**Kick-off: RTK robotic lawn mower for sports grounds and parks**

Clubs and councils ask our dealers for pitches that are mown day and night, without burying a boundary wire. We need a battery robotic lawn mower that steers by satellite, with RTK corrections over the mobile network. We plan 4,000 a year. Dealers will install and service them.

What it has to do:

- **Area:** 20,000 m² in 48 hours, on slopes up to 35 %. It may run 3,000 hours a season. Apart from the blades, nothing should wear out within two seasons.
- **Cut:** height adjustable from the controls over at least 35 to 50 mm, with the blades turning at 3,600 rpm.
- **Power:** 18 V battery, 165 W mean draw, 1.1 hours on a charge. A dealer must be able to change the battery without opening the electronics.
- **Dock:** our dock stays as it is. It gives 32 V at up to 20 A through two contacts on the mower's right side, 92 mm apart fore and aft and 200 mm above the ground.
- **Size:** at most 850 mm long, 620 mm wide and 400 mm high, to fit the dock's shelter. At most 25 kg, so that one person can lift it.
- **Weather:** outdoors all season, 0 to 55 °C, hosed clean, IP45.
- **Safety:** IEC 60335-2-107. It must sense a touch whichever way it is driving, and stop. The blades must stop when it is lifted.
- **Cost:** €1,400 for parts and assembly.

We are a plastics and light-metal maker with hand assembly. We have no paint line, and every tool must pay for itself over 20,000 mowers.

---

### What a pitch asks of the machine

At 0.8 m/s and a 350 mm cut the mower covers 0.8 × 0.35 × 3,600 = 1,008 m²/h. A 180 Wh pack at 165 W lasts 1.09 h, and a recharge at 20 A takes about 0.65 h. That gives some 30 mowing hours in 48, or 30,000 m² before overlap and turns. The target leaves a third for those.

I design for 21.8 kg (214 N). The load cases are:

- **Slope of 35 %:** 71 N downhill plus about 20 N of rolling drag, so 91 N.
- **Kerb:** half the weight times five on one drive wheel, 535 N.
- **Hands and branches:** 100 N on the antenna, 50 N on the trim; the stresses are still to be worked out.

### Two discs, two driven wheels

| Choice | Option | Result at the brief's limits |
|---|---|---|
| Cutter | One disc, 350 mm | Tips at 66 m/s; a thrown blade has four times the energy |
| | Three small discs | A third sealed motor and driver, against the cost aim |
| | **Two discs** | Tips at 377 rad/s × 0.089 m = 34 m/s |
| Drive | Four driven wheels | About 3 kg more at each front corner: 27.8 kg, over 25 kg |
| | Two geared motors | Light, but gears wear at 3,000 h a season and fill the space beside the battery |
| | **Two gearless hub motors, front casters** | 21.8 kg, no gears |

The blade tips sweep a radius of 89.4 mm. With the discs 172 mm apart across the mower, the circles would collide side by side. A 60 mm stagger sets the axes 182 mm apart. The circles then clear by 3 mm, while their tracks overlap by 7 mm and leave no uncut strip. The swath is 351 mm.

### Wheels without gears

Each wheel needs 91 N × 0.111 m / 2 = 5.0 N m on the slope. The motor gives 7 N m continuously and 14 N m at peak, through no reducer. Its 120 mm stator, 22 mm long, works at 7 / (2π × 0.060² × 0.022) = 14 kPa of air-gap shear.

The axle stands still and the drum turns on a 6003 and a 6002 bearing. The kerb load acts 86 mm outboard of the clamp, so the axle sees 46 N m. At its flats, 16 mm high with a 9 mm bore, the section modulus is about 620 mm³: 74 MPa in 303 stainless, which yields near 200 MPa; the notch where the flats end still needs a fatigue sum. The outer bearing takes about 370 N of its 2.85 kN static rating.

A nominal 0.02 mm press centres the stator carrier; tolerances allow 0.029 mm of press to 0.007 mm of play. Friction would fade as the aluminium warms, so a 4 mm straight knurl on the axle takes the 14 N m: 14 / (0.008 × π × 0.016 × 0.004) = 9 MPa of shear, where A380 bears over 100 MPa.

### A deck that sets its height and gives way

The deck hangs on two 110 mm links, one above the other, so it stays level. An M8 screw over its middle sets 30 to 60 mm. The gearmotor's 0.2 N m gives roughly 190 N at 19 % thread efficiency, against a 150 N rating and a deck of about 3 kg. The 3.2° lead angle is below the friction angle of about 13°, so the screw holds without power.

The lifter only rests on the nut, so the deck can ride up over a bump. Two springs carry part of its weight.

Each disc has an 80 W motor: 80 / 377 = 0.21 N m. Six blades per disc swing freely in two layers, and fold back when they meet a stone. Finned caps lead the motors' heat out; how hot they run at 55 °C must be worked out.

### A shell that feels, a chassis that stays shut

The hood, cowl, bumper and fenders float as one on four posts and four springs. The shell moves 15 mm back, and 7 mm sideways at the front posts. Magnets in it pass Hall sensors inside the sealed chassis, so no switch needs an opening.

Rubber buffers meet the cowl after 13 mm. From 0.8 m/s, braking at 0.5 g takes 65 mm. The two ultrasonic sensors therefore have to slow the mower to about 0.35 m/s first, and lower still to allow for reaction time, wet grass and slopes.

The casters drop 8 mm when the mower is lifted, which takes their magnets away from potted sensors. A 200 N kerb push at the caster axle, 61 mm below the stem's collar, gives 128 MPa in the 10 mm stem, whose 304 also yields near 200 MPa; fatigue at the collar's corner is to be calculated.

The stop button's two stems run in guides 52 mm long, twice the 26 mm needed at a friction of 0.3, so a blow on one end does not jam it.

### Materials and processes

The cost aim rules out a cast metal chassis: one moulded tub forms the floor, battery bay, caster towers and link pivots. With no paint line, colour has to be in the plastic, so each colour is a separate moulding.

| Pieces | Material | Process | What it asks of the shape |
|---|---|---|---|
| Tub, chassis cover, deck, handle, rear bar | PP-GF30 | Injection moulding | Even walls, draft; link pivots reamed in line |
| Hood, cowl, bumper, fenders, console, antenna | ASA | Injection moulding | About 3 mm walls, most screws driven from below |
| Rear blocks, side guards, caster wheels | PP | Injection moulding | Identical wheel halves, so one tool makes all four |
| Discs, links, caster forks | PA6-GF30 | Injection moulding | Ribs instead of thickness |
| Drum, end shield, stator carrier | Aluminium A380 | Die casting, then turning | About 0.5 mm left on machined seats |
| Motor caps | Aluminium A380 | Die casting | Drafted fins, tapped bosses |
| Lift nut, lifter | Acetal | Injection moulding | Thread tapped afterwards |
| Wheel axle; disc hub | Stainless 303; aluminium 6061-T6 | Turning | Seats cut in one chucking |
| Axle clamps | Aluminium 6061-T6 | Sawn extrusion | Constant section |
| Blades | Stainless 420 | Stamping, hardening, grinding | Flat, one hole |
| Tyres | EPDM | Rubber moulding | Slides between the lug rows |
| Charging strips | Phosphor bronze | Stamping, one fold, nickel plating | Flat blank |

Both drive wheels use the same parts, and one clevis pin serves links, lifter and casters in seven places.

### Bought parts and wiring

Motors, bearings, seals, battery, charger, RTK receiver, ultrasonic and lift sensors are bought. Four identical driver boards run the wheel and disc motors.

The charger takes 20 V × 20 A / 0.96 = 417 W, or 13 A from the dock. It loses 17 W through fins under the floor.

Wheel leads run through the axle bores. Deck leads pass through floor grommets with slack for the travel. The shell sensors, caster sensors and charging strips plug into four M12 sockets.

### Build and service

The wheels, casters, deck and antenna are built on the bench. The tub takes its inserts and bushes, the lift drive, the clamped wheels and the boards. Deck, handle and rear bumper follow. The cover closes on its cord with 15 screws from below, four of them reached through slots in the deck. Then come casters, cowl, antenna, hood, bumper and fenders, and last the discs and battery.

For service, one screw and a 20° twist release the antenna; its lead unplugs at the receiver, under the cap. With hood and bumper off, the cowl unplugs and, with four screws out, lifts away without opening the chassis. The battery leaves downward behind eight screws.

### Check against the brief

- **20,000 m² in 48 h:** to be tested; it needs two thirds of the gross rate.
- **35 % slope:** torque met straight uphill, 5.0 of 7 N m, or 5.8 at 25 kg; driven obliquely, one wheel needs more, to be worked out from the centre of gravity. Grip on wet grass to be tested. Holding still on the slope is missed: there is no mechanical brake, so the mower creeps after STOP and rolls when switched off. Each drive wheel needs a spring-applied brake that grips without power and holds well over 81 N × 0.111 m / 2 = 4.5 N m, the share of each at 25 kg, as one wheel takes more when the mower stands obliquely on the slope. The hub has no room for it as drawn; it also adds cost and takes part of the 3.2 kg left.
- **Cut height and speed:** height met, 30 to 60 mm; speed met at 18 V, 3,600 rpm, but the motors' curves must show it at the pack's lowest 15 V. The deck can rise 34 mm at the lowest cut but only 4 mm at the highest.
- **18 V, 165 W, 1.1 h:** 1.09 h by calculation, with no reserve, so missed once current has to hold the brakes off. The pack must grow by what they draw, and by anything over 165 W once all loads are added up; the run time is then to be tested.
- **Battery change:** met, from below.
- **Dock:** position met, strips 92 mm apart and centred 199 mm up; they lie about 24 mm inside the mower's widest line, so the dock's reach must be checked.
- **Size:** met as drawn, about 762 × 555 × 325 mm; 88 mm of length is left for the rear edge and 65 mm of width for the brakes.
- **Mass:** 21.8 kg as drawn; to be weighed again with brakes, rear edge and the larger pack.
- **IP45:** to be tested.
- **0 to 55 °C:** to be tested. At full current the charger's fins run about 17 W / (0.04 m² × 8 W/m²K) = 53 K above the air, so on hot days the controller lowers the current, by the pack's temperature, which costs area. The charger doesn't report its own temperature, so it needs a thermistor; common lithium cells may not be charged above 45 °C, so the pack needs cells that may.
- **Touch sensing:** forward and sideways to be tested. **Missed in reverse:** the rear blocks are fixed to the chassis and nothing senses them. A pressure-sensitive edge across the whole rear and round its corners, which swing out in turns, must stop wheels and blades; how far it gives will limit the reversing speed.
- **Blades stop on lifting, IEC 60335-2-107:** missed when the rear is lifted by anything but the grip; the rest to be tested. One caster alone can drop in a hollow, so only both together, or the switch under the handle's grip, stop the blades directly; for one alone, the controller stops the mower if it stays down or the chassis tilts with it. That wait must fit within the stopping time the standard allows, and strain gauges on the axles, outboard of the clamps, must stop the blades when the rear is lifted. Whether they tell a lifted wheel from a side slope must be shown; false stops may cost area.
- **Two seasons without wear:** missed for the battery, which faces about 5,500 full charges in 6,000 h; the rest to be tested, first on shaft seals and caster bushes. Question to the buyer: may dealers replace the battery as a wearing part, like the blades, or should we seek longer-lived cells at more weight and cost?
- **RTK without a wire:** provided for; reception under trees to be tested.
- **€1,400:** not costed; parts, tools and assembly must be priced before release. The moulded chassis, moulded-in colour, common driver board and shared pin serve it.
- **Tools over 20,000 mowers:** not costed. The identical wheels and caster halves serve it.

One more weak spot is the clamp inserts in the tub. The kerb load pulls each inner one with about 590 N, or 680 N at 25 kg, so they need a repeated pull test at 55 °C.

The model that follows has none of these changes yet. Next:

1. Design and test brakes, rear edge and lift sensing; all three hold up release.
2. Settle the battery question and the pack's size before the tub is tooled, as other or more cells may need a larger bay.

design.py (build123d, millimetres) builds the pieces and their assembly, and ends with product, the parts list, where each made piece names the folder of its shop programs. Its other words: bodies: what moves as one, the first standing still; joins: how the copies of a body hold; joints: a tree, each at 0 in the pose drawn; stops: copies that meet at the end of a range; loops: pins that close a linkage; couples: gears, screws, belts and cables; rolls: how it runs on the floor; springs: their two ends; cables: drawn only; order: each copy with the way it comes from, and how far; show: about six seconds of the product at work; along: threaded on before the wire is fixed; yearly: how many are made in a year; spec: the ratings, loads, sizes and flows of such a product; drives: what moves each axis; tolerances: datums, sizes and fits that matter, by piece. Part 1 of 4:

FILE: design.py
"""X runs rearward from the rear axle, y to the mower's right, z up."""

import math
from functools import cache

from build123d import *


# ---- Mouldings and their screws
WALL = 3
BOSS, PILOT, CLEAR = 9, 3.3, 4.6  # for 4.2 mm thread-forming screws
SMALL_BOSS, SMALL_PILOT, SMALL_CLEAR = 6.4, 2.3, 3.3  # for 2.9 mm thread-forming screws
INSERT_BOSS, INSERT_HOLE, INSERT_L, INSERT_FLANGE = 12, 6.4, 9.5, 8.5  # flanged M5 heat-set inserts
MAGNET_D, MAGNET_H, BIG_MAGNET_D, BIG_MAGNET_H = 6, 3, 10, 4  # each is glued in with its north pole toward its sensor
GASKET_SHEET, GASKET, COLLAR, SMALL_COLLAR = 2, 1.4, 7.4, 5.6  # foam as cut and as squeezed; collars take the screws' force
GASKET_HOLE, SMALL_GASKET_HOLE = COLLAR + 0.6, SMALL_COLLAR + 0.6
TAP_DRILLS, M4_CLEAR, M5_CLEAR = {4: 3.3, 5: 4.2, 8: 6.8}, 4.5, 5.5

# ---- Drive wheels; their own z runs outward from the tyre's inner face
HUB_Z, WHEEL_Y = 111, 210
TYRE_R, TYRE_W, LUG_R, TREAD = 100, 62, 111, 6
LUGS, LUG_PHASE, SHOULDER = 12, 20, 8
STUD_ROWS = ((17, 15), (31, 0), (45, 15))  # place across the tread, degrees after a lug
DRUM_R, DRUM_FROM, DRUM_TO = 71, 5, 44
ROTOR_R, STATOR_R, STATOR_SEAT_R, STACK_FROM, STACK_TO = 67.5, 60, 36, 12, 34
SHIELD_SCREWS, SHIELD_SCREW_R, SHIELD_PHASE = 6, 74.5, 35
CAP_R, CAP_SCREWS, CAP_SCREW_R, CAP_SEAT = 72.5, 5, 50, 58.5
INNER_BEARING_Z, OUTER_BEARING_Z, CARRIER_Z = 4, 36, 24
AXLE_D, AXLE_FLATS, AXLE_BORE, AXLE_END, LEAD_HOLE_Z = 20, 16, 9, -110, 19.5
ENCODER_RING, ENCODER_R, ENCODER_GAP = (41, 50, 2.5), 23, 1  # bore, outside, width
ENCODER_PEGS = [(ENCODER_R, y) for y in (-4.5, 4.5)]
CLAMP_Y, CLAMP_L, CLAMP_W, CLAMP_H, CLAMP_GAP = 132, 46, 44, 14, 0.3
CLAMP_HOLES = [(x, y) for x in (-15, 15) for y in (-14, 14)]
WHEEL_WIRES = [(x, y) for x in (-1.5, 1.5) for y in (-1.5, 1.5)]  # across the axle's bore

# ---- Casters
CASTER_X, CASTER_Y, TRAIL = -447, 160, 22
CASTER_R, CASTER_W, CASTER_SCREW_R = 43, 56, 26
FORK_TOP, TOWER_FOOT, TOWER_TOP, CASTER_DROP = 96, 105, 135, 8
STEM_D, BUSH_SEAT, BUSH_FLANGE = 10, 12, 1
CUP_R, CASTER_CAP_Z, CASTER_CAP_TOP, DROP_SPRING_D, DROP_SPRING_WIRE = 12, 157.5, 160, 13, 0.8
CASTER_BEARING, CASTER_BEARING_Y, CASTER_SCREW_SEAT = (8, 22, 7), 27.5, 4  # 608, and its outer face
PIN_D, PIN_HOLE, CHEEK_Y, PIN_HEAD_Y = 8, 8.2, 30.5, 33  # one clevis pin serves casters and deck links
PIN_CORE, PIN_FIT = 7.4, 8.03  # the links' pivots as cored and as reamed in line

# ---- Floating shell; plans are the right half, as (x, y, corner radius)
SHELL_HALF = [(-599, 0, 700), (-586, 118, 110), (-470, 275.5, 75), (60, 275.5)]
BUMPER_LOW, BUMPER_CREASE, BUMPER_TOP, BUMPER_FLANGE = 57, 147, 165, 54.5
BUMPER_SIDE = [(-640, 20), (-120, 20), (-142, 150), (-186, 166), (-186, 200), (-640, 200)]
COMB_Z, COMB_TEETH, COMB_PITCH = 88, 10, 44.5
TOOTH_HEEL, OUTER_TOOTH_HEEL = 19.69, 9  # behind the bumper's face; the outer teeth are raked, so that the casters swivel past them in a bump
COWL_INSET, COWL_DECK, COWL_SHELF, ARM_TOP, ARM_Y, ARM_END = 40, 176, 240, 217, 196, -36
FLANK = 412  # the cowl's flanks lie at y + z = FLANK
POD_TOP, POD_NOSE, POD_FOOT, POD_INNER = 286, -325.5, -394, 60
POD_SEAM = [(-202, COWL_SHELF), (-175, 251.5)]
SONAR_Y, SONAR_Z, SONAR_D = 94, 272, 16
HOOD_LOW, HOOD_LIP, HOOD_INSET = 174, 178, 36.2
HOOD_CREST = [(-560, 181), (-470, 228), (-350, 261)]
HOOD_CROWN_R, HOOD_BLEND = 1100, 25
SHELL_SCREWS = [(x, s * y) for x, y in ((-545, 30), (-415, 226.5), (-305, 226.5), (-218, 226.5)) for s in (-1, 1)]
POD_SCREWS = [(x, s * y) for x, y in ((-305, 150.5), (-225, 150.5)) for s in (-1, 1)]
FENDER_ARCH = [(-107, 240), (-60, 266), (4, 273)]
FENDER_WALL = 4
FENDER_SCREWS = [(x, 174) for x in (-74, -60, -46)]
RAIN_X, RAIN_Y, RAIN_FLOOR, RAIN_COLLAR_Z, RAIN_PIN_PITCH = -279, -212, 184, 203.5, 7
CONTACT_X, CONTACT_Y, CONTACT_Z = (-352, -260), 224, 203  # on the right flank
CONTACT_HOLES = [(-8, 0), (8, 0)]
SONAR_LEAD_X = -280
FRONT_MOUNTS, REAR_MOUNTS = [(-506, s * 70, COWL_DECK) for s in (-1, 1)], [(-60, s * 143, ARM_TOP) for s in (-1, 1)]
MOUNT_POST, SHELL_PLAY, SHELL_SINK = 11, 0.2, 1.2
BUMP_TRAVEL, BACK_TRAVEL, SIDE_TRAVEL = 15, 6, 7  # struck from ahead, from behind, and from the side at the front posts
BUMP_PIVOT = (REAR_MOUNTS[0][0], 0)  # the rear posts run in slots, so a side blow swings the shell between them
BUMP_SWING = round(math.degrees(SIDE_TRAVEL / (BUMP_PIVOT[0] - FRONT_MOUNTS[0][0])), 1)
BUFFER_D, BUFFER_H, BUFFER_SQUEEZE = 25, 17, 2
SHELL_SPRINGS, SHELL_SPRING_D, SHELL_SPRING_WIRE = [(x, s * 112) for x in (-325, -230) for s in (-1, 1)], 40, 2.5
BUMP_SENSORS, COWL_PIN, BRIDGE_END = [(-160, s * 135) for s in (-1, 1)], (-329, 0), -313

# ---- Chassis
TUB_WALL, TUB_Z, RIM_Z, BASIN_Z, WELL_Z, BAY_TOP = 3.5, 150, 160, 125, 66, 138
TUB_HALF = [(-523, 82, 14), (-456, 182, 20), (35, 182, 30), (108, 112, 10)]
SEAL_HALF = [(-465, 105, 20), (-400, 165, 20), (25, 165, 25), (70, 100, 20)]
BASIN_HALF = [(-129, 158, 12), (21.5, 158, 18), (63, 98, 12)]
WELL_HALF = [(-123, 92, 10), (52, 92, 14)]
BAY_X, BAY_L, BAY_W = -29, 116, 126  # battery bay
BAY_SCREWS = [(BAY_X + x, y) for x in (-68, 0, 68) for y in (-76, 0, 76) if x or y]
OVER_DECK = [(x, s * 175) for x in (-250, -148) for s in (-1, 1)]  # reached through slots in the deck
LID_SCREWS = [(-475, 0)] + OVER_DECK + [(x, s * y) for x, y in ((-458, 125), (-380, 175), (-40, 175), (62, 129), (80, 45)) for s in (-1, 1)]
LID_TOP, TURRET_TOP, SEAL_H, SEAL_SQUEEZE = 196, 218, 4, 1.2
BUMP_MAGNET_Z, BUMP_BOARD_Z = LID_TOP + 1.5, LID_TOP - 4.5
DECK_LEADS = [(-210, -142), (-310, 142)]  # grommets in the floor
MOTOR_WIRES = [(4, -1.7), (2.6, 2.6)]  # a blade motor's two cables: diameter, place across a grommet
PORTS, PORT_HOLE, VENT = [(-430, y) for y in (-75, -25, 25, 75)], 16.2, (-104, -135)  # M12 sockets of caster, shell, charging strips and caster
GROMMET_HOLE, PLUG_HOLE = 12, 16  # a motor's plug passes the larger
BATTERY_PLUG, SOCKET_SEAT = (BAY_X + 40, 0), 149
SOCKET_SCREWS = [(BATTERY_PLUG[0], y) for y in (-21, 21)]

# ---- Boards: middle, and holes about the middle
BOARD_T, BOARD_Z = 1.6, 159
MAIN_AT, MAIN_L, MAIN_W = (-186, 0), 116, 120
MAIN_HOLES = [(x, y) for x in (-53, 53) for y in (-55, 55)]
MAIN_PLUGS = {"battery": (45, 0), "charger": (24, 32), "charger control": (5, 38), "pack": (9, -12), "display": (6, 22), "antenna": (6, 9), "lift": (-52, -26), "shell": (-52, -8)}
MAIN_FUSES, FUSE_PEG = [(33, -3), (44, 28)], 2.4
POWER_PLUGS = [(24, -53), (24, 53), (48, -43), (48, 43)]  # one for each driver
CONTROL_PLUGS = [(-8, -54), (-8, 54), (6, -54), (6, 54)]
SENSOR_PLUGS = {"left caster": (-52, 32), "right caster": (-52, 43), "grip": (-52, 21), "stop": (-52, 9), "home": (-52, -43), "left bump": (-24, -54), "right bump": (-26, 54)}
DRIVER_L, DRIVER_W = 84, 54
DRIVERS = [(-186, -95, BOARD_Z), (-186, 95, BOARD_Z), (-70, -124, 147), (-70, 124, 147)]
DRIVER_HOLES = [(x, y) for x in (-38, 38) for y in (-23, 23)]
DRIVER_PLUGS = {"supply": (-27.5, 21), "motor": (5, 20.5), "encoder": (24, -22), "control": (10, -22)}
HALL_L, HALL_W, HALL_PLUG, HALL_PAIR, CASTER_SENSOR_TURN = 42, 16, (8, -4.4), 8, 47
HALL_HOLES = [(-17, 0), (17, 0)]
CHARGER_AT, CHARGER_L, CHARGER_W, CHARGER_CASE = (-330, 84), 126, 78, (100, 72, 23)
FINS, FINS_L, FINS_W, FINS_H = 7, 96, 56, 30
CHARGER_HOLES = [(x, y) for x in (-57, 57) for y in (-33, 33)]
DISPLAY_X, DISPLAY_Z, DISPLAY_L, DISPLAY_W = -180, 251.5, 84, 80
DISPLAY_HOLES = [(x, y) for x in (-37, 37) for y in (-35, 35)]
DISPLAY_PLUGS = {"main": (24, -26), "display": (-34, 22), "keypad": (36, 0), "key": (24, 28)}

# ---- Console, rear cover, antenna, handle, rear bumper
CONSOLE_FRONT, CONSOLE_REAR, CONSOLE_Y, CONSOLE_TOP = -296, -95, 52, 264
CONSOLE_SCREWS = [(x, y) for x in (-280, -222, -165, -110) for y in (-61, 61)]
PANEL_X, PANEL_L, PANEL_W, WINDOW_X, WINDOW_L, WINDOW_W = -177, 96, 90, -203, 28, 58
POWER_KEY, KEY_SEAT, KEYPAD_TAIL = (-109, -24), 257, (-134, 0)
STOP_X, STOP_SEAT, STOP_TOP, STOP_STEM_Y, STOP_TRAVEL = -264, 258, 276, 26, 4
STOP_BOSS_Z, STOP_STEM_L, STOP_BORE, STOP_WASHER_T = 264, 60, 6.3, 1.6
REAR_HALF = [(-141, 88, 6), (-122, 110, 6), (68, 110, 6), (91, 92, 6)]
REAR_TOP, TROUGH_Z = 246, 236
REAR_SCREWS = [(x, y) for x in (-50, 48) for y in (-46, 46)]
NECK_R, NECK_WAIST, DOME_R, DOME_LOW, DOME_RIM, DOME_TOP = 54, 263, 84, 299, 311, 325
NECK_SCREW_R, DOME_SCREW_R, DOME_SCREWS, PLANE_T = 42, 75.5, 6, 0.8
STUD_D, STUD_H, BAYONET = 7, WALL + 0.2, 20  # the antenna twists onto three studs
ANTENNA_LOCK, LOCK_TAB_T = (60, 0), 3.5
DOME_DIMPLES, DIMPLE_D = [(60, y) for y in (-12, 0, 12)], 3.5
RADIO_HOLES, RADIO_Z = [(x, y) for x in (-20, 20) for y in (-25, 25)], 262
HANDLE_HALF = [(136, 60, 8), (117, 87, 8), (74, 87, 8), (74, 112, 8), (128, 112, 14), (155, 74, 14)]
HANDLE_LOW, HANDLE_SEAM, HANDLE_TOP = 163, 174, 195
HANDLE_SCREWS = [(x, y) for x in (84, 98) for y in (-99.5, 99.5)]
GRIP_SCREWS = [(129, -90), (129, 90)]
GRIP_X, GRIP_SWITCH, GRIP_RECESS = 145.5, (12, 104, 3.5), 0.8  # under the grip, where the fingers lift
SWITCH_SCREWS, SWITCH_TAB = [(GRIP_X, y) for y in (-47, 47)], 1.5
GRIP_LEAD_HOLES, GRIP_GROMMET = [(GRIP_X, 36), (141.5, 72)], (61, 72, 139)
BAR_LOW, BAR_TOP, BLOCK_X, BLOCK_Y, BLOCK_Z, BLOCK_DEPTH = 86, 134, 136, 212, 108, 27
BLOCK_OUTLINE = [(-44, -34, 6), (-6, -36, 6), (44, -3, 6), (44, 24, 6), (-38, 36, 6)]
BLOCK_SCREWS = [(-4, -14), (12, 12)]

# ---- Cutting deck, drawn at 40 mm cutting height
CUT, CUT_LOW, CUT_HIGH, FLOAT = 40, 30, 60, 24
DISCS = [(-290, -86), (-230, 86)]
DECK_HALF = [(-388, 100, 20), (-368, 150, 20), (-368, 196, 8), (-135, 196, 8)]
DECK_Z, DECK_TOP, DECK_LOW, MOTOR_CAP_TOP = 66, 69, 52, 119
MOTOR_D, MOTOR_H, SHAFT_D, MOTOR_SCREW_R, MOTOR_CAP_SCREW_R, MOTOR_LEAD_Z = 57, 45, 8, 22, 43, 92
SHAFT_SHOULDER, KEY_W, KEY_L, KEY_FLOOR, KEYWAY = 10, 2, 8, 2.8, 5  # DIN 6885; the last two from the axis
CAP_FINS, CAP_FIN_R, CAP_FLAT, CAP_WALL, CAP_DRAFT, PAD_D = range(40, 321, 20), 45, 32.6, 2.8, 1.4, 50
DISC_R, PIVOT_R, STATIONS, DISC_SEAT, DISC_SCREW_R = 72, 62, 3, 52, 11
DISC_LOW, DISC_HIGH, SHOULDER_D, SHOULDER_H = 41, 49, 6.6, 1.2
BLADE_L, BLADE_W, BLADE_T, BLADE_TAIL, BLADE_HOLE, BEVEL = 36, 18, 0.6, 9, 7, 18
GUARD_Y, GUARD_TIP, GUARD_TEETH, GUARD_PITCH, GUARD_FRONT = 205, 23, 5, 55, -382
GUARD_SCREWS = [(x, 186) for x in (-350, -255, -160)]
LINK_X, LINK_Z, LINK_SPACING, LINK_RUN, LINK_DROP = -410, 103, 34, 108, 23
LINK_L, LINK_ANGLE = math.hypot(LINK_RUN, LINK_DROP), math.degrees(math.atan2(LINK_DROP, LINK_RUN))
DECK_PIN_X, DECK_PIN_Z = LINK_X + LINK_RUN, LINK_Z - LINK_DROP
SPRING_Y, SPRING_D, SPRING_WIRE = 14, 11, 1.2
SCREW_X, LEAD, NUT_Z, NUT_H, NUT_AF = -262, 1.25, 107.5, 12, 15  # the screw stands over the deck's centre of gravity
LIFTER_Z, LIFTER_TOP, SCREW_COLLAR = NUT_Z + NUT_H, NUT_Z + NUT_H + WALL, 10
ROOF_HOLE, ROOF_MOUTH, ROOF_MOUTH_H = SCREW_COLLAR + 0.4, 13, 2  # leads the lifter's roof onto the collar
CUFF_D, CUFF_H, CUFF_LOW, BELLOWS_D, BELLOWS_WALL, FOLDS = 38, 9, 97, 52, 1.5, 4
TUB_PINS, DECK_PINS = ([(x, z + k * LINK_SPACING) for k in (0, 1)] for x, z in ((LINK_X, LINK_Z), (DECK_PIN_X, DECK_PIN_Z)))
LIFT_AT, LIFT_PINS = (SCREW_X, 0), [DECK_PINS[0], (2 * SCREW_X - DECK_PIN_X, DECK_PIN_Z)]  # the lifter carries a pin on each side of the screw
GEARBOX_HOLES = [(SCREW_X + x, y) for x in (-24, 9) for y in (-9, 9)]


# ---- Sketches and drafted bodies


def both(half):
    """A whole plan from its right half."""
    return half + [(p[0], -p[1], *p[2:]) for p in reversed(half) if p[1]]


def rect(x, y, length, width, r=0):
    return [(x + a * length / 2, y + b * width / 2, r) for a, b in ((-1, -1), (1, -1), (1, 1), (-1, 1))]


def ring(count, r, phase=0, at=(0, 0)):
    turns = [math.radians(phase + 360 * k / count) for k in range(count)]
    return [(at[0] + r * math.cos(t), at[1] + r * math.sin(t)) for t in turns]


def about(at, places):
    return [(at[0] + x, at[1] + y) for x, y in places]


def lean(height, degrees=1):
    return abs(height) * math.tan(math.radians(degrees))


def sketch(points, inset=0, z=0, least=0.5):
    """A face through corners (x, y) or (x, y, radius), drawn in by inset."""
    spots = [Vector(p[0], p[1], z) for p in points]
    hand = math.copysign(1, sum(a.cross(b).Z for a, b in zip(spots, spots[1:] + spots[:1])))
    corners = []
    for k, spot in enumerate(spots):
        u, v = (spot - spots[k - 1]).normalized(), (spots[(k + 1) % len(spots)] - spot).normalized()
        turn = math.atan2(u.cross(v).Z, u.dot(v))
        tip = spot + Vector(0, 0, hand).cross(u + v) * (inset / (1 + u.dot(v)))
        r = points[k][2] if len(points[k]) > 2 else 0
        if r:
            r = max(r - inset * hand * math.copysign(1, turn), least)
            run = r * math.tan(abs(turn) / 2)
            corners.append((tip - u * run, tip + (v - u).normalized() * r * (1 / math.cos(turn / 2) - 1), tip + v * run))
        else:
            corners.append((tip,))
    edges = []
    for corner, following in zip(corners, corners[1:] + corners[:1]):
        if len(corner) == 3:
            edges.append(Edge.make_three_point_arc(*corner))
        edges.append(Edge.make_line(corner[-1], following[0]))
    return Face(Wire(edges))


def tiers(points, *rows, least=0.5):
    """A plan lofted through rows of (z, inset)."""
    return Solid.make_loft([sketch(points, inset, z, least).outer_wire() for z, inset in rows], ruled=True)


def drafted(points, root, tip, draft=1, inset=0):
    """A plan that narrows from z = root to z = tip."""
    return tiers(points, (root, inset), (tip, inset + lean(tip - root, draft)))


def peg(at, root, tip, d, draft=1):
    """A round boss or core pin, d across at its tip."""
    base = Plane((at[0], at[1], tip), z_dir=(0, 0, root - tip), x_dir=(1, 0, 0))
    if not draft:
        return Solid.make_cylinder(d / 2, abs(root - tip), base)
    return Solid.make_cone(d / 2, d / 2 + lean(root - tip, draft), abs(root - tip), base)


def pegs(places, root, tip, d, draft=1):
    return [peg(at, root, tip, d, draft) for at in places]


def rod(start, end, d):
    way = Vector(end) - Vector(start)
    return Solid.make_cylinder(d / 2, way.length, Plane(start, z_dir=way))


def rib(a, b, root, tip, t=2, draft=0.6):
    """A rib from a to b, t thick at its tip."""
    across = Vector(a[1] - b[1], b[0] - a[0]).normalized() * (t / 2)
    points = [(p[0] + s * across.X, p[1] + s * across.Y) for p, s in ((a, -1), (b, -1), (b, 1), (a, 1))]
    return tiers(points, (tip, 0), (root, -lean(root - tip, draft)))


def gusset(a, b, root, tip, t=2.4):
    """A rib that is full height at a and runs out at b."""
    way = Vector(b[0] - a[0], b[1] - a[1])
    base = Plane((a[0], a[1], 0), x_dir=way, z_dir=(0, 0, 1))
    ends = [rect(run / 2, 0, run, wide) for run, wide in ((way.length, t + 2 * lean(root - tip, 0.6)), (way.length / 8, t))]
    return base * Solid.make_loft([sketch(ends[0], z=root).outer_wire(), sketch([(x + lean(root - tip), y) for x, y, _ in ends[1]], z=tip).outer_wire()], ruled=True)


def cross(at, d, root, tip, t=1.8):
    """Two crossed ribs, d across."""
    return [rib(*ring(2, d / 2, turn, at), root, tip, t) for turn in (45, 135)]


def pin_holes(pins, d, inner=25):
    """Through both cheeks, for pins at (x, z)."""
    return [rod((x, s * inner, z), (x, s * 36, z), d) for x, z in pins for s in (-1, 1)]


def insert_seat(at, mouth, way):
    """The core for a flanged insert that lies flush."""
    rows = (0, -1), (INSERT_FLANGE / 2, -1), (INSERT_FLANGE / 2, 1), (INSERT_HOLE / 2, 1), (INSERT_HOLE / 2 - 0.1, INSERT_L + 0.7), (0, INSERT_L + 0.7)
    return spun([(r, mouth + way * z) for r, z in rows], at)


def side_slab(points, inset=0, half=400):
    """A side view (x, z) run across the mower."""
    return Solid.extrude(Plane.XZ.offset(half) * sketch(points, inset), (0, 2 * half, 0))


def end_slab(points, inset=0, start=-700, end=300):
    """An end view (y, z) run along the mower."""
    return Solid.extrude(Plane.YZ.offset(start) * sketch(points, inset), (end - start, 0, 0))


def section(points):
    """A half section (r, z), ready to revolve about z."""
    return Plane.XZ * sketch(points)


def spun(points, at=(0, 0)):
    return Pos(at[0], at[1]) * Solid.revolve(section(points), 360, Axis.Z)


def band(points, inner, outer, root, tip, draft=1):
    """A wall between two insets of a plan that thins toward its tip."""
    slope, past = lean(tip - root, draft), (tip - root) * 0.1
    return drafted(points, root, tip, draft, outer) - tiers(points, (root - past, inner + slope / 10), (tip + past, inner - slope * 1.1))


def cut(*tools):
    add(list(tools), mode=Mode.SUBTRACT)


def fuse(*features):
    add(list(features))


def keep(tool):
    add(tool, mode=Mode.INTERSECT)


def cored(blank, side_cores):
    """A moulding with the holes that its slides leave."""
    with BuildPart() as piece:
        add(blank)
        cut(*side_cores)
    return piece.part


# ---- Floating shell

SHELL_PLAN, SHELF_FRONT = both(SHELL_HALF), POD_FOOT + (POD_NOSE - POD_FOOT) * (COWL_SHELF - COWL_DECK) / (POD_TOP - COWL_DECK)
SPRING_SEAT_D, SPRING_SEAT_H, SHELL_SPRING_L = SHELL_SPRING_D + 0.6, 4, COWL_SHELF - WALL - LID_TOP
SPRING_SEAT_RIBS, SPRING_SEAT_RIB_L = 8, 5


def spring_seats(root, tip):
    """Ribs round the end coil of each shell spring keep it in its place when the shell slides; water runs out between them."""
    ribs = spin([rib((SPRING_SEAT_D / 2, 0), (SPRING_SEAT_D / 2 + SPRING_SEAT_RIB_L, 0), root, tip, 1.8)], SPRING_SEAT_RIBS)
    return [Pos(*at) * one for at in SHELL_SPRINGS for one in ribs]


def bumper_skin(inset):
    rows = (40, inset - 0.3), (BUMPER_CREASE - 0.48 * inset, inset + 1.5), (BUMPER_TOP - max(inset - 0.8, 0), 23 + 0.35 * inset)
    return tiers(SHELL_PLAN, *rows)


def comb_teeth():
    """Where each tooth of the nose meets the bumper's outer face."""
    rim = sketch(SHELL_PLAN, 0.5).outer_wire()
    places = [(k - (COMB_TEETH - 1) / 2) * COMB_PITCH for k in range(COMB_TEETH)]
    return [(min(v.X for v in rim.intersect(Axis((0, y, 0), (1, 0, 0))).vertices()), y) for y in places]


def tooth(y, *rows):
    """A plate along x through rows of (z, front, back, thickness)."""
    return Solid.make_loft([sketch(rect((a + b) / 2, y, b - a, t), z=z).outer_wire() for z, a, b, t in rows], ruled=True)


def label_recess(side):
    """Side core: the field for the warning symbols."""
    return Plane.XZ * tiers(rect(-298, 75.5, 163, 25, 4), (-side * 274.5, 0), (-side * 280, -1))


def nose_rib(x, y):
    """Carries a tooth on up the nose, and over its shoulder as a low bead."""
    plate = tooth(y, (COMB_Z, x - 8, x + 50, 2.2), (170, x - 8, x + 50, 0.76))
    crest = side_slab([(x - 5, COMB_Z), (x + 2.4, COMB_Z), (x + 2.4, 127), (x - 1.6, 127), (x - 4.5, 118)])
    return (plate & bumper_skin(-0.5)) + (plate & crest)


def flare(side, inset):
    """Ahead of a wheel."""
    rows = (-184, 273.6, 106, 108), (-118, 277.6, 91, 112)  # x, how far out, knee, top
    sections = [[(x, side * (y - inset), z) for y, z in ((272.5, 45), (out + 0.6, 45), (out, knee), (273.3, top), (272.5, top))] for x, out, knee, top in rows]
    return Solid.make_loft([Wire.make_polygon(points) for points in sections], ruled=True)


@cache
def bumper_blank():
    teeth = comb_teeth()
    heels = [OUTER_TOOTH_HEEL, *[TOOTH_HEEL] * (COMB_TEETH - 2), OUTER_TOOTH_HEEL]
    with BuildPart() as room:
        add(bumper_skin(0.8 + WALL))
        fuse(flare(-1, WALL + 0.5), flare(1, WALL + 0.5))
        keep(side_slab([(-640, 10), (-118.3, 10), *BUMPER_SIDE[2:]], WALL))
        cut(*[tooth(y, (COMB_Z - 10, x - 8, x + 19.9, 2), (COMB_Z + 80, x - 8, x + 20.8, 3.6)) for x, y in teeth])
        cut(*[rib((x, s * 250), (x, s * 285), 170, 75, 1.6) for x in (-400, -330, -260, -190) for s in (-1, 1)])
    with BuildPart() as piece:
        add(bumper_skin(0.8))
        add(bumper_skin(0) & side_slab([(-640, 30), (-200, 30), (-202, 84), (-240, 126), (-640, 130)]))  # lower panel
        fuse(flare(-1, 0), flare(1, 0), *[nose_rib(x, y) for x, y in teeth])
        keep(side_slab(BUMPER_SIDE))
        cut(room.part)
        cut(tiers(SHELL_PLAN, (40, BUMPER_FLANGE - 2), (170, BUMPER_FLANGE + 0.2)))
        cut(end_slab([(-300, 0), (300, 0), (300, BUMPER_LOW), (250, BUMPER_LOW), (216, COMB_Z), (-216, COMB_Z), (-250, BUMPER_LOW), (-300, BUMPER_LOW)], end=-440))
        cut(side_slab([(-441, 0), (0, 0), (0, BUMPER_LOW), (-441, BUMPER_LOW)]))
        fuse(*[tooth(y, (BUMPER_LOW, x + 6, x + heel, 1.58), (77, x - 4.6, x + 19.89, 1.98), (COMB_Z, x - 5, x + 20, 2.2)) for (x, y), heel in zip(teeth, heels)])
        cut(*pegs(SHELL_SCREWS, BUMPER_TOP + 1, BUMPER_TOP - 5, CLEAR))
    return piece.part


def make_bumper():
    return cored(bumper_blank(), [label_recess(-1), label_recess(1)])


def flanks(inset=0):
    return end_slab([(-FLANK + 100, 100), (FLANK - 100, 100), (FLANK - 320, 320), (-FLANK + 320, 320)], inset)


def cowl_skin(wall):
    waist = both([(-640, 300), (-292, 300), (-138, ARM_Y + 1.5, 40), (60, ARM_Y + 1.5)])
    side = [(-660, 90), (80, 90), (80, ARM_TOP), (-90, ARM_TOP, 30), POD_SEAM[1], POD_SEAM[0], (SHELF_FRONT, COWL_SHELF), (POD_FOOT, COWL_DECK), (-660, COWL_DECK)]
    with BuildPart() as skin:
        add(drafted(SHELL_PLAN, 120 - wall, 260, inset=COWL_INSET - 1 + wall))
        keep(drafted(waist, 110, 270, inset=wall))
        keep(flanks(wall))
        keep(side_slab(side, wall))
    return skin.part


def rain_well(root, tip, inset=0, draft=1):
    return drafted(rect(RAIN_X, RAIN_Y, 25, 19, 9), root, tip, draft, inset)


def rain_mouth(low, wall=0):
    """The hood's funnel over the rain sensor, from a height up."""
    return tiers(rect(RAIN_X, RAIN_Y - 2, 27, 19, 9), *[(z, -wall - (z - RAIN_COLLAR_Z) / 6) for z in (low, 226)])


def contact_pad(x, inset=0):
    return drafted(rect(x, CONTACT_Y - 9, 42, 38, 4), COWL_DECK - 8 - inset, CONTACT_Z - inset, 3, inset)


def fender_screws():
    return [(x, s * y) for x, y in FENDER_SCREWS for s in (-1, 1)]


def post_way(mount, length, width):
    """The plan that a post sweeps in the moving shell, so much longer and wider."""
    return rect(mount[0] + (BACK_TRAVEL - BUMP_TRAVEL) / 2, mount[1], MOUNT_POST + BUMP_TRAVEL + BACK_TRAVEL + length, MOUNT_POST + width, MOUNT_POST / 2 - 0.1)


def buffer_wall(mount):
    """A bow that meets the rubber buffer before the end of the travel; its legs stop the shell from sinking."""
    front, r = mount[0] - BUFFER_D / 2 - BUMP_TRAVEL + BUFFER_SQUEEZE, BUFFER_D / 2 + SIDE_TRAVEL - BUFFER_SQUEEZE + 1
    plan = [(front, mount[1] - r, r - 0.5), (-478, mount[1] - r), (-478, mount[1] + r), (front, mount[1] + r, r - 0.5)]
    return band(plan, 0, -3.2, COWL_DECK - 1, FLOOR_TOP + SHELL_SINK)


@cache
def make_cowl():
    contact_screws = [at for x in CONTACT_X for at in about((x, CONTACT_Y), CONTACT_HOLES)]
    with BuildPart() as room:
        add(cowl_skin(WALL))
        fuse(*[contact_pad(x, WALL) for x in CONTACT_X])
        cut(*pegs(SHELL_SCREWS, 215, BUMPER_TOP, 16), rain_well(225, RAIN_FLOOR - WALL, -WALL), rain_mouth(RAIN_COLLAR_Z - 0.3 - WALL, 2.4 + WALL))
        cut(*pegs(fender_screws(), ARM_TOP + 2, ARM_TOP - 16, BOSS))
        cut(*[part for at in BUMP_SENSORS for part in cross(at, 11, POD_SEAM[1][1], BUMP_MAGNET_Z, 1.6)])  # carry the bump magnets
        cut(*spring_seats(COWL_SHELF - 1, COWL_SHELF - WALL - SPRING_SEAT_H))
        cut(*[drafted(post_way(m, 5, 0.5), ARM_TOP - 1, LID_TOP + SHELL_SINK, 0.6, -2.8) for m in REAR_MOUNTS])  # walls of the slots
    with BuildPart() as piece:
        add(cowl_skin(0))
        fuse(*[contact_pad(x) for x in CONTACT_X])
        add(peg(COWL_PIN, COWL_SHELF, POD_SEAM[1][1], 5.6))  # takes the sprue
        cut(room.part)
        cut(side_slab([(-700, 60), (100, 60), (100, 260), (ARM_END - 1, 260), (ARM_END + 2, 132), (-160, 132), (-170, BUMPER_TOP), (-700, BUMPER_TOP)]))
        fuse(*[buffer_wall(m) for m in FRONT_MOUNTS])
        cut(drafted(both([(-499, 16, 6), (-489, 28, 6), (-489, 140, 20), (-450, 189, 20), (-370, 189, 8)]), 250, 150))  # room for the chassis under the hood
        cut(drafted(both([(BRIDGE_END, POD_INNER + 4, 10), (-159, POD_INNER + 4, 4), (-159, 93, 10), (-136, 119, 10), (70, 119)]), 260, 190))
        cut(*pegs(SHELL_SCREWS, 230, BUMPER_TOP + WALL, 11), *pegs(SHELL_SCREWS, BUMPER_TOP + 5, BUMPER_TOP - 1, CLEAR))
        cut(rain_well(230, RAIN_FLOOR), rain_mouth(RAIN_COLLAR_Z - 0.3, 2.4), *pegs([(RAIN_X + s * RAIN_PIN_PITCH / 2, RAIN_Y) for s in (-1, 1)], RAIN_FLOOR + 1, RAIN_FLOOR - 4, 2.45, 0))
        cut(peg((RAIN_X + 8, RAIN_Y - 3), RAIN_FLOOR + 1, RAIN_FLOOR - 4, 2.5))  # drain
        cut(*[tiers(post_way(m, 0, 2 * SIDE_TRAVEL), (COWL_DECK + 1, 0), (COWL_DECK - WALL - 1, -0.05)) for m in FRONT_MOUNTS])
        cut(*[tiers(post_way(m, 5, 0.5), (ARM_TOP + 1, 0), (LID_TOP, -0.25)) for m in REAR_MOUNTS])
        cut(*pegs(POD_SCREWS, 260, COWL_SHELF - 4, CLEAR), *pegs([(SONAR_LEAD_X, s * SONAR_Y) for s in (-1, 1)], COWL_SHELF + 1, COWL_SHELF - 4, 14))
        cut(*pegs(fender_screws(), ARM_TOP + 3, ARM_TOP - 14, PILOT, 0.5), *pegs(contact_screws, CONTACT_Z + 1, CONTACT_Z - 4, 7.2))
        cut(drafted(rect(SHELF_FRONT, 0, 8, 13), COWL_SHELF + 1, COWL_SHELF - 0.8, 5))  # clears the sensor cover's gate
        cut(*pegs(BUMP_SENSORS, BUMP_MAGNET_Z - 1, BUMP_MAGNET_Z + MAGNET_H, MAGNET_D + 0.1, 0))
    return piece.part


def pod_skin(wall):
    side = [(POD_FOOT, COWL_DECK), (-90, COWL_DECK), (-90, ARM_TOP), (-262, POD_TOP, 110), (POD_NOSE, POD_TOP, 2)]
    valley = [(-POD_INNER, 225), (POD_INNER, 225), (POD_INNER + 10, 295), (-POD_INNER - 10, 295)]
    bridge = [(BRIDGE_END, 226), (-60, 226), (-60, 294), (-400, 294), (-400, CONSOLE_TOP), (BRIDGE_END - 1.5, CONSOLE_TOP)]
    with BuildPart() as skin:
        add(side_slab(side, wall))
        keep(flanks(wall))
        cut(end_slab(valley, -wall) & side_slab(bridge, -wall))
    return skin.part


def sonar_hole(side):
    """Side core."""
    return rod((-360, side * SONAR_Y, SONAR_Z), (-318, side * SONAR_Y, SONAR_Z), SONAR_D)


@cache
def sensor_cover_blank():
    seam = [(-420, 150), (-60, 150), (-60, 301), *[(x - 1, z) for x, z in reversed(POD_SEAM)], (-420, COWL_SHELF)]
    with BuildPart() as piece:
        add(pod_skin(0))
        cut(pod_skin(WALL) - pegs(POD_SCREWS, 300, COWL_SHELF - 1, BOSS - 1, 0.5))
        cut(side_slab(seam))
        cut(*pegs(POD_SCREWS, COWL_SHELF - 1, COWL_SHELF + 17, PILOT - 0.1, 0.5))
    return piece.part


def make_sensor_cover():
    return cored(sensor_cover_blank(), [sonar_hole(-1), sonar_hole(1)])


def hood_skin(wall):
    crest = Edge.make_three_point_arc(*[(x, 0, z) for x, z in HOOD_CREST])
    centre, r = crest.arc_center, crest.radius - wall
    half = 270
    drop = HOOD_CROWN_R - wall - math.sqrt((HOOD_CROWN_R - wall) ** 2 - half**2)
    crown = Edge.make_three_point_arc((0, -half, r - drop), (0, 0, r), (0, half, r - drop))
    back = Wire.make_polygon([(0, half, r - drop), (0, half, r - 300), (0, -half, r - 300), (0, -half, r - drop)], close=False)
    barrel = Solid.revolve(Face(Wire([crown, *back.edges()])).rotate(Axis.Y, -50), 80, Axis.Y).moved(Pos(centre))
    lip = HOOD_LIP - 0.42 * wall
    with BuildPart() as skin:
        add(tiers(SHELL_PLAN, (HOOD_LOW - wall, HOOD_INSET + wall - 0.07), (lip, HOOD_INSET + wall), (lip + 95, HOOD_INSET + wall + 95), least=25))
        keep(barrel)
        keep(side_slab([(-640, 100), (-140, 100), (-140, 320), (-640, 320)]))
        top = max(skin.faces(), key=lambda f: f.area * (f.center().Z > 210))
        fillet([e for e in top.edges() if e.center().X < -141], HOOD_BLEND - wall)
    return skin.part


@cache
def make_hood():
    rear_edge = both([(-344.4, 0, 600), (-348.8, 105, 300), (-356, 168, 4), (-315, 185, 12), (-186, 185, 10), (-150, 207, 6), (-232, 262), (0, 262)])
    with BuildPart() as piece:
        add(hood_skin(0))
        cut(hood_skin(WALL) - pegs(SHELL_SCREWS, 215, HOOD_LOW, BOSS + 0.2) - rain_mouth(RAIN_COLLAR_Z, 2))
        fuse(*pegs(SHELL_SCREWS, HOOD_LOW, BUMPER_TOP + WALL, BOSS - 0.2))
        cut(tiers(rear_edge, (160, 1.4), (280, -0.7)))
        cut(rain_mouth(RAIN_FLOOR + 4))
        cut(*[drafted(rect(x, CONTACT_Y + 8, 47, 46, 4), 225, 165) for x in CONTACT_X])
        cut(*pegs(SHELL_SCREWS, BUMPER_TOP, BUMPER_TOP + 19, PILOT - 0.2, 0.5))
    return piece.part


def fender_arch(drop):
    """All that lies under the fender's top, or so much further down."""
    arch = Edge.make_three_point_arc(*[(x, 0, z) for x, z in FENDER_ARCH])
    return rod(arch.arc_center + Vector(0, 100, 0), arch.arc_center + Vector(0, 300, 0), 2 * (arch.radius - drop))


@cache
def make_fender_right():
    wing = [(-108, 170), (4, 170), (4, 250, 12), (-108, 250, 12)]
    outboard = [(184, ARM_TOP), (300, ARM_TOP), (300, 290), (197, 290)]
    leg = [(-86, ARM_TOP - 2), (-38, ARM_TOP - 2), (-34, 280), (-125, 280)]
    with BuildPart() as piece:
        add(drafted(wing, ARM_TOP - 1, 285, 2) & fender_arch(0))
        keep(end_slab(outboard))
        cut(drafted(wing, ARM_TOP - 2, 290, 2, WALL) & fender_arch(FENDER_WALL) & end_slab([(y + FENDER_WALL, z - 1) for y, z in outboard]))
        cut(fender_arch(7) - (side_slab(leg) & end_slab([(150, 200), (215, 200), (215, 290), (150, 290)])))
        add(drafted([(-81, 166, 6), (-39, 166, 6), (-39, 186), (-81, 186)], ARM_TOP, ARM_TOP + 4, 2))  # foot
        add([gusset((x, 192), (x, 167), ARM_TOP + 3, 248) - end_slab([(y + 1, z) for y, z in outboard]) for x in (-67, -53)])
        cut(*pegs(FENDER_SCREWS, ARM_TOP + 5, ARM_TOP - 1, CLEAR))
    return piece.part


def make_fender_left():
    with BuildPart() as piece:
        add(mirror(make_fender_right(), Plane.XZ, mode=Mode.PRIVATE))
    return piece.part


# ---- Chassis

SEAL_PLAN, BAY_PLAN = both(SEAL_HALF), rect(BAY_X, 0, BAY_L, BAY_W, 6)
FLOOR_TOP, BASIN_TOP, WELL_TOP = TUB_Z + TUB_WALL, BASIN_Z + TUB_WALL, WELL_Z + TUB_WALL
CASTERS = [(CASTER_X, s * CASTER_Y) for s in (-1, 1)]
AXLE_BOLTS = [at for s in (-1, 1) for at in about((0, s * CLAMP_Y), CLAMP_HOLES)]
HOME_SENSOR, CHARGER_BOLTS = DISCS[0], about(CHARGER_AT, CHARGER_HOLES)
CHARGER_WINDOW, GEARBOX = rect(*CHARGER_AT, FINS_L + 2, FINS_W + 2, 4), rect(SCREW_X - 8, 0, 46, 32, 3)
CASTER_CAPS = [Pos(x, y) * Rot(0, 0, 90 - math.copysign(CASTER_SENSOR_TURN, y)) for x, y in CASTERS]
BUMP_SCREWS = [(x + b, y + a) for x, y in BUMP_SENSORS for a, b in HALL_HOLES]


def mount_post(mount, floor):
    """A post that the cowl floats on, under a washer."""
    return peg(mount, floor, mount[2] + SHELL_PLAY, MOUNT_POST - 0.1, 0.7)


def mount_cores(mount, floor):
    """The screw's pilot, and the core that hollows the post's foot from below."""
    return [peg(mount, mount[2] + 1, mount[2] - 15.5, PILOT - 0.1, 0.5), peg(mount, floor - 4, mount[2] - 17.7, 6.4)]


def board_posts():
    """(x, y, floor, top) of each post that a board or a caster's cap is screwed to."""
    posts = [(*at, FLOOR_TOP, BOARD_Z) for at in about(MAIN_AT, MAIN_HOLES) + about(HOME_SENSOR, HALL_HOLES)]
    posts += [(*tuple((cap * Pos(*at)).position)[:2], FLOOR_TOP, CASTER_CAP_Z) for cap in CASTER_CAPS for at in HALL_HOLES]
    return posts + [(*at, FLOOR_TOP if z > TUB_Z else BASIN_TOP, z) for x, y, z in DRIVERS for at in about((x, y), DRIVER_HOLES)]


def tub_side_cores():
    """Slides for the link pins and the wheel leads."""
    return pin_holes(TUB_PINS, PIN_CORE) + [rod((0, s * 85, HUB_Z), (0, s * 95, HUB_Z), PLUG_HOLE) for s in (-1, 1)]


def grip_lead_core():
    return rod(Vector(GRIP_GROMMET) - Vector(4, 0, 0), Vector(GRIP_GROMMET) + Vector(4, 0, 0), GROMMET_HOLE)

@cache
def tub_blank():
    plan, basin, well = both(TUB_HALF), both(BASIN_HALF), both(WELL_HALF)
    posts = board_posts()
    skirt = [(-600, 100), (LINK_X - 30, 100), (LINK_X - 8, TUB_Z - 4), (LINK_X + 8, TUB_Z - 4), (LINK_X + 30, 100), (40, 100), (60, TUB_Z + 1), (-600, TUB_Z + 1)]
    cup = [(0, TOWER_FOOT - 1), (BUSH_SEAT / 2 - 0.6, TOWER_FOOT - 1), (BUSH_SEAT / 2 - 0.25, TOWER_TOP), (CUP_R - 0.5, TOWER_TOP), (CUP_R, FLOOR_TOP + 1), (0, FLOOR_TOP + 1)]
    with BuildPart() as piece:
        add(drafted(plan, TUB_Z, FLOOR_TOP, 2))
        add(band(plan, 3, 0, TUB_Z, TUB_Z - 11) & side_slab(skirt))
        fuse(drafted(basin, TUB_Z, BASIN_Z), drafted(well, BASIN_Z, WELL_Z))
        cut(drafted(basin, FLOOR_TOP + 1, BASIN_TOP, inset=TUB_WALL - 0.1), drafted(well, BASIN_TOP + 1, WELL_TOP, inset=TUB_WALL - 0.1))
        add(drafted(BAY_PLAN, WELL_TOP, BAY_TOP + TUB_WALL, inset=0.1 - TUB_WALL))
        cut(drafted(BAY_PLAN, WELL_Z - 1, BAY_TOP))
        fuse(band(SEAL_PLAN, -2.3, -4.6, FLOOR_TOP, RIM_Z), band(SEAL_PLAN, 4.6, 2.3, FLOOR_TOP, RIM_Z))  # groove for the seal
        fuse(*[rib((-440, y), (-130, y), FLOOR_TOP, FLOOR_TOP + 3.5) for y in (-38, 38)], rib((-400, -157), (-400, 157), FLOOR_TOP, FLOOR_TOP + 3))
        fuse(*[rib((-252, s * 38), (-252, s * 161.5), FLOOR_TOP, FLOOR_TOP + 3) for s in (-1, 1)])
        fuse(*[gusset((-521.5, y + s * 6), (-470, y + s * 6), TUB_Z, TUB_Z - 10, 2) for _, y, _ in FRONT_MOUNTS for s in (-1, 1)])  # under the shell's posts
        for s in (-1, 1):  # cheeks for the deck links
            add(drafted(rect(LINK_X - 2, s * CHEEK_Y, 28, 4.6), TUB_Z, LINK_Z - 11, 0.6))
            add(side_slab([(-470, TUB_Z), (-424, LINK_Z), (-424, TUB_Z)]) & rib((-480, s * CHEEK_Y), (-420, s * CHEEK_Y), TUB_Z + 1, LINK_Z - 5, 1.8))
        add(rib((LINK_X - 13, -CHEEK_Y), (LINK_X - 13, CHEEK_Y), TUB_Z, LINK_Z - 6, 2.2))
        fuse(*[spun([(0, TOWER_FOOT), (8.7, TOWER_FOOT), (9.2, TOWER_TOP - 3.5), (14.5, TOWER_TOP - 3.5), (15, TUB_Z), (0, TUB_Z)], at) for at in CASTERS])
        for x, y in CASTERS:  # gussets of the towers
            for turn, reach in ((0, 35), (-90, 52), (-140, 42), (90, 20)):
                fuse(gusset(*[ring(1, r, turn * math.copysign(1, y), (x, y))[0] for r in (6.8, reach)], TUB_Z, TOWER_FOOT + 14))
        fuse(*[gusset((x, s * y), (104, s * y), TUB_Z, BASIN_Z + 7) for x, y in ((60.5, 86), (49.5, 113)) for s in (-1, 1)])  # under the handle
        fuse(*pegs(CHARGER_BOLTS, TUB_Z, TUB_Z - 7, SMALL_BOSS), *pegs(CHARGER_BOLTS + GEARBOX_HOLES, FLOOR_TOP, FLOOR_TOP + GASKET, SMALL_COLLAR), *pegs(SOCKET_SCREWS, BAY_TOP + TUB_WALL, SOCKET_SEAT, SMALL_BOSS))
        fuse(*[peg(p, p[2], p[3], SMALL_BOSS + 0.6) for p in posts], *[peg(p, TUB_Z, TUB_Z - 3, SMALL_BOSS + 0.6, 10) for p in posts if p[2] == FLOOR_TOP])
        fuse(*pegs(LID_SCREWS, FLOOR_TOP, RIM_Z, BOSS + 0.4), *pegs(HANDLE_SCREWS, FLOOR_TOP, HANDLE_LOW, BOSS + 1))
        fuse(*pegs(AXLE_BOLTS, BASIN_TOP, BASIN_Z + 14, INSERT_BOSS - 1), *pegs(BAY_SCREWS, WELL_TOP, WELL_Z + 17, BOSS))
        fuse(*[mount_post(m, FLOOR_TOP) for m in FRONT_MOUNTS], peg(LIFT_AT, TUB_Z, LIFTER_TOP + FLOAT, 17, 2))  # the last ends the deck's float
        add(spun([(CUFF_D / 2 - 2.6, TUB_Z), (CUFF_D / 2 + 0.1, TUB_Z), (CUFF_D / 2, TUB_Z - CUFF_H), (CUFF_D / 2 - 2.4, TUB_Z - CUFF_H)], LIFT_AT))  # for the bellows
        cut(*[spun(cup, at) for at in CASTERS], *[peg((x - 10.35, y), TOWER_TOP + 0.5, TOWER_TOP - 4, 1.9) for x, y in CASTERS])  # each cup has a drain
        cut(*[peg(p, p[3] + 1, p[3] - 9.5, SMALL_PILOT - 0.1, 0.5) for p in posts], *[peg(p, BASIN_Z - 1, p[3] - 12, 3.6) for p in posts if p[2] == BASIN_TOP])
        cut(*pegs(LID_SCREWS + HANDLE_SCREWS, TUB_Z - 1, HANDLE_LOW + 1, CLEAR), *pegs(GEARBOX_HOLES, TUB_Z - 1, FLOOR_TOP + 2, 3.4))
        cut(*[insert_seat(at, BASIN_Z, 1) for at in AXLE_BOLTS])
        cut(drafted(CHARGER_WINDOW, FLOOR_TOP + 1, TUB_Z - 1), *pegs(CHARGER_BOLTS, FLOOR_TOP + 2, TUB_Z - 4, SMALL_PILOT - 0.1, 0.5), *pegs(SOCKET_SCREWS, SOCKET_SEAT + 1, SOCKET_SEAT - 9, SMALL_PILOT - 0.1, 0.5))
        cut(*pegs(BAY_SCREWS, WELL_Z - 1, WELL_Z + 14, PILOT - 0.1, 0.5), *pegs(DECK_LEADS, TUB_Z - 1, FLOOR_TOP + 1, PLUG_HOLE, 0))
        cut(peg(LIFT_AT, TUB_Z - 5, FLOOR_TOP + 1, 11.2, 0.5), drafted(rect(*BATTERY_PLUG, 14.4, 26.4, 3), BAY_TOP - 1, BAY_TOP + 5))
        cut(*[core for m in FRONT_MOUNTS for core in mount_cores(m, FLOOR_TOP)])
    return piece.part


def make_chassis_tub():
    """The pivots and the seats of the caster bushes are reamed in line."""
    return cored(tub_blank(), [*tub_side_cores(), grip_lead_core(), *pin_holes(TUB_PINS, PIN_FIT), *pegs(CASTERS, TOWER_FOOT - 1, TOWER_TOP + 1, BUSH_SEAT, 0)])


def make_chassis_seal():
    """Drawn free; the cover's tongue squeezes it by 30 %."""
    with BuildPart() as piece:
        add(tiers(SEAL_PLAN, (FLOOR_TOP, -1.8), (FLOOR_TOP + SEAL_H, -1.8)))
        cut(tiers(SEAL_PLAN, (FLOOR_TOP - 1, 1.8), (FLOOR_TOP + 5, 1.8)))
    return piece.part


def lid_web(at):
    """Ties a screw boss to the cover's wall."""
    spot = Vector(sketch(SEAL_PLAN).outer_wire().closest_points((at[0], at[1], 0))[0])
    way = (Vector(*at) - spot).normalized()
    return rib(tuple(spot - way * 0.5), at, RIM_Z, RIM_Z + 13, 2.2)


@cache
def make_chassis_cover():
    turret = rect(-2, 0, 122, 116, 14)
    tongue = FLOOR_TOP + SEAL_H - SEAL_SQUEEZE
    with BuildPart() as piece:
        add(tiers(SEAL_PLAN, (tongue, -1.3), (RIM_Z, -1.6), (LID_TOP - 4, -0.6), (LID_TOP, 3.4)))
        add(drafted(turret, LID_TOP, TURRET_TOP, 2))
        cut(tiers(SEAL_PLAN, (tongue - 1, 1.3), (LID_TOP - 5.2, 2.4), (LID_TOP - WALL, 4.6)), drafted(turret, LID_TOP - 4, TURRET_TOP - WALL, 2, WALL - 0.1))
        fuse(*pegs(LID_SCREWS, RIM_Z, RIM_Z + 16, BOSS), *[lid_web(at) for at in LID_SCREWS])
        add(drafted(rect(-250, -178.7, 9, 2.6), RIM_Z, RIM_Z + 3, 0.6))  # takes the gate
        fuse(*[rib((x, -160), (x, 160), LID_TOP - WALL, LID_TOP - 9, 1.8) for x in (-385, -292, -122)], *pegs(BUMP_SCREWS, LID_TOP - WALL, BUMP_BOARD_Z, SMALL_BOSS))
        fuse(*pegs(BUMP_SCREWS, LID_TOP, LID_TOP + 6.5, SMALL_BOSS), *[mount_post(m, LID_TOP) for m in REAR_MOUNTS])
        fuse(*spring_seats(LID_TOP, LID_TOP + SPRING_SEAT_H))
        cut(*pegs(LID_SCREWS, RIM_Z - 1, RIM_Z + 13.5, PILOT - 0.1, 0.5), *pegs(BUMP_SCREWS, BUMP_BOARD_Z - 1, BUMP_BOARD_Z + 9, SMALL_PILOT - 0.1, 0.5))
        cut(*[core for m in REAR_MOUNTS for core in mount_cores(m, LID_TOP)])
        cut(*pegs(CONSOLE_SCREWS, LID_TOP - 4, LID_TOP + 1, CLEAR), *pegs(REAR_SCREWS, TURRET_TOP - 4, TURRET_TOP + 1, CLEAR))
        cut(*pegs(PORTS, LID_TOP - 4, LID_TOP + 1, PORT_HOLE, 0), peg(VENT, LID_TOP - 4, LID_TOP + 1, GROMMET_HOLE, 0), peg((0, 0), TURRET_TOP - 4, TURRET_TOP + 1, GROMMET_HOLE, 0))
        cut(drafted(rect(-207, 0, 134, 88, 10), LID_TOP - 4, LID_TOP + 1))  # way to the console, and headroom for the charger's plug
    return piece.part


BAY_LID = rect(BAY_X, 0, 150, 170, 9)


def make_battery_cover():
    top = WELL_Z - GASKET
    with BuildPart() as piece:
        add(drafted(BAY_LID, top, top - 7, 2))
        cut(drafted(BAY_LID, top - 8, top - WALL, 1, 2.2))  # the rim keeps it flat on the foam
        add(drafted(rect(BAY_X, 0, BAY_L - 4, BAY_W - 4, 6), top - WALL, top - 7, 10))
        cut(drafted(rect(BAY_X, 0, BAY_L - 9, BAY_W - 9, 4), top + 1, top - 4, 10))
        fuse(*[rib((BAY_X - 53.5, y), (BAY_X + 53.5, y), top - 4, top + 1, 1.8) for y in (-42, -14, 14, 42)])
        fuse(*pegs(BAY_SCREWS, top, WELL_Z, COLLAR))
        cut(*pegs(BAY_SCREWS, top - 4, WELL_Z + 1, CLEAR))
    return piece.part


def gasket(outer, inner, holes, d=GASKET_HOLE):
    """Drawn as cut; it is squeezed by 30 %."""
    with BuildPart() as piece:
        extrude(sketch(outer), GASKET_SHEET, dir=(0, 0, 1))
        extrude(sketch(inner), GASKET_SHEET, dir=(0, 0, 1), mode=Mode.SUBTRACT)
        with Locations(*holes):
            Hole(d / 2)
    return piece.part


def make_battery_gasket():
    return gasket(BAY_LID, BAY_PLAN, BAY_SCREWS)


CHARGER_PLATE, SHAFT_WAY = rect(*CHARGER_AT, CHARGER_L, CHARGER_W, 3), rect(SCREW_X, 0, 11.2, 11.2, 4)


def make_charger_gasket():
    return gasket(CHARGER_PLATE, CHARGER_WINDOW, CHARGER_BOLTS, SMALL_GASKET_HOLE)


def make_gearmotor_gasket():
    return gasket(GEARBOX, SHAFT_WAY, GEARBOX_HOLES, SMALL_GASKET_HOLE)


CONSOLE_X, CONSOLE_L = (CONSOLE_FRONT + CONSOLE_REAR) / 2, CONSOLE_REAR - CONSOLE_FRONT
CONSOLE_FOOT, CONSOLE_OPENING = rect(CONSOLE_X, 0, CONSOLE_L + 10, 136, 10), rect(CONSOLE_X, 0, CONSOLE_L - 8, 2 * CONSOLE_Y - 8, 8)
STOP_STEMS, KEY_POCKET = [(STOP_X, s * STOP_STEM_Y) for s in (-1, 1)], rect(*POWER_KEY, 21, 27, 3)
STOP_SENSOR_Z, STOP_STEM_END, STOP_SPRING_Z = STOP_SEAT - 8, STOP_BOSS_Z - STOP_STEM_L, STOP_SEAT + STOP_WASHER_T


def make_console_gasket():
    return gasket(CONSOLE_FOOT, CONSOLE_OPENING, CONSOLE_SCREWS)


@cache
def console_blank():
    foot, plan = LID_TOP + GASKET, rect(CONSOLE_X, 0, CONSOLE_L, 2 * CONSOLE_Y, 10)
    side = [(-310, 180), (-80, 180), (-80, 251), (-120, 262), (-122, CONSOLE_TOP), (-230, CONSOLE_TOP), (-234, STOP_SEAT), (-310, STOP_SEAT)]
    display_screws, hall_screws = about((DISPLAY_X, 0), DISPLAY_HOLES), about((STOP_X, 0), HALL_HOLES)
    with BuildPart() as room:
        add(drafted(plan, foot - 1, 270, inset=WALL))
        keep(side_slab(side, WALL))
        cut(*pegs(display_screws, 270, DISPLAY_Z, SMALL_BOSS), *pegs(hall_screws, 270, STOP_SENSOR_Z + BOARD_T, SMALL_BOSS), *pegs(STOP_STEMS, 270, STOP_STEM_END, 10.6, 0.6))
        cut(drafted(KEY_POCKET, 270, KEY_SEAT - 4, 2, -WALL))
    with BuildPart() as piece:
        add(drafted(plan, foot, 270))
        keep(side_slab(side))
        keep(end_slab([(-60, 180), (60, 180), (60, CONSOLE_TOP - 11.5), (40, CONSOLE_TOP + 8.5), (-40, CONSOLE_TOP + 8.5), (-60, CONSOLE_TOP - 11.5)]))  # bevels along the panel
        fuse(drafted(CONSOLE_FOOT, foot, foot + WALL, 2), *pegs(CONSOLE_SCREWS, foot + WALL, foot + 15, BOSS), *pegs(hall_screws, STOP_SEAT, STOP_SEAT + 4.5, SMALL_BOSS - 0.4), *pegs(CONSOLE_SCREWS, foot, LID_TOP, COLLAR))
        cut(room.part)
        cut(drafted(rect(PANEL_X, 0, PANEL_L + 0.6, PANEL_W + 0.6, 6), CONSOLE_TOP + 1, CONSOLE_TOP - 0.8, 2))
        cut(drafted(rect(WINDOW_X, 0, WINDOW_L, WINDOW_W, 2), CONSOLE_TOP, CONSOLE_TOP - 4), drafted(rect(*KEYPAD_TAIL, 3, 16, 1), CONSOLE_TOP, CONSOLE_TOP - 4))
        cut(drafted(KEY_POCKET, 270, KEY_SEAT, 2), peg(POWER_KEY, KEY_SEAT + 1, KEY_SEAT - 5, 12.2))
        cut(*pegs(CONSOLE_SCREWS, LID_TOP - 1, foot + 12.8, PILOT - 0.1, 0.5), *pegs(STOP_STEMS, STOP_STEM_END - 1, STOP_SEAT, STOP_BORE - 1.1, 0.5))
        cut(*pegs(STOP_STEMS, STOP_SEAT + 1, STOP_SEAT - 2, 8.4, 0))  # for the O-rings
        cut(*pegs(display_screws, DISPLAY_Z - 1, DISPLAY_Z + 9, SMALL_PILOT - 0.1, 0.5), *pegs(hall_screws, STOP_SENSOR_Z, STOP_SENSOR_Z + 10.3, SMALL_PILOT - 0.1, 0.5))
    return piece.part


def make_console():
    """The stop button's guides are drilled; they are long enough not to bind under a blow on its end."""
    return cored(console_blank(), pegs(STOP_STEMS, STOP_STEM_END - 1, STOP_SEAT, STOP_BORE, 0))
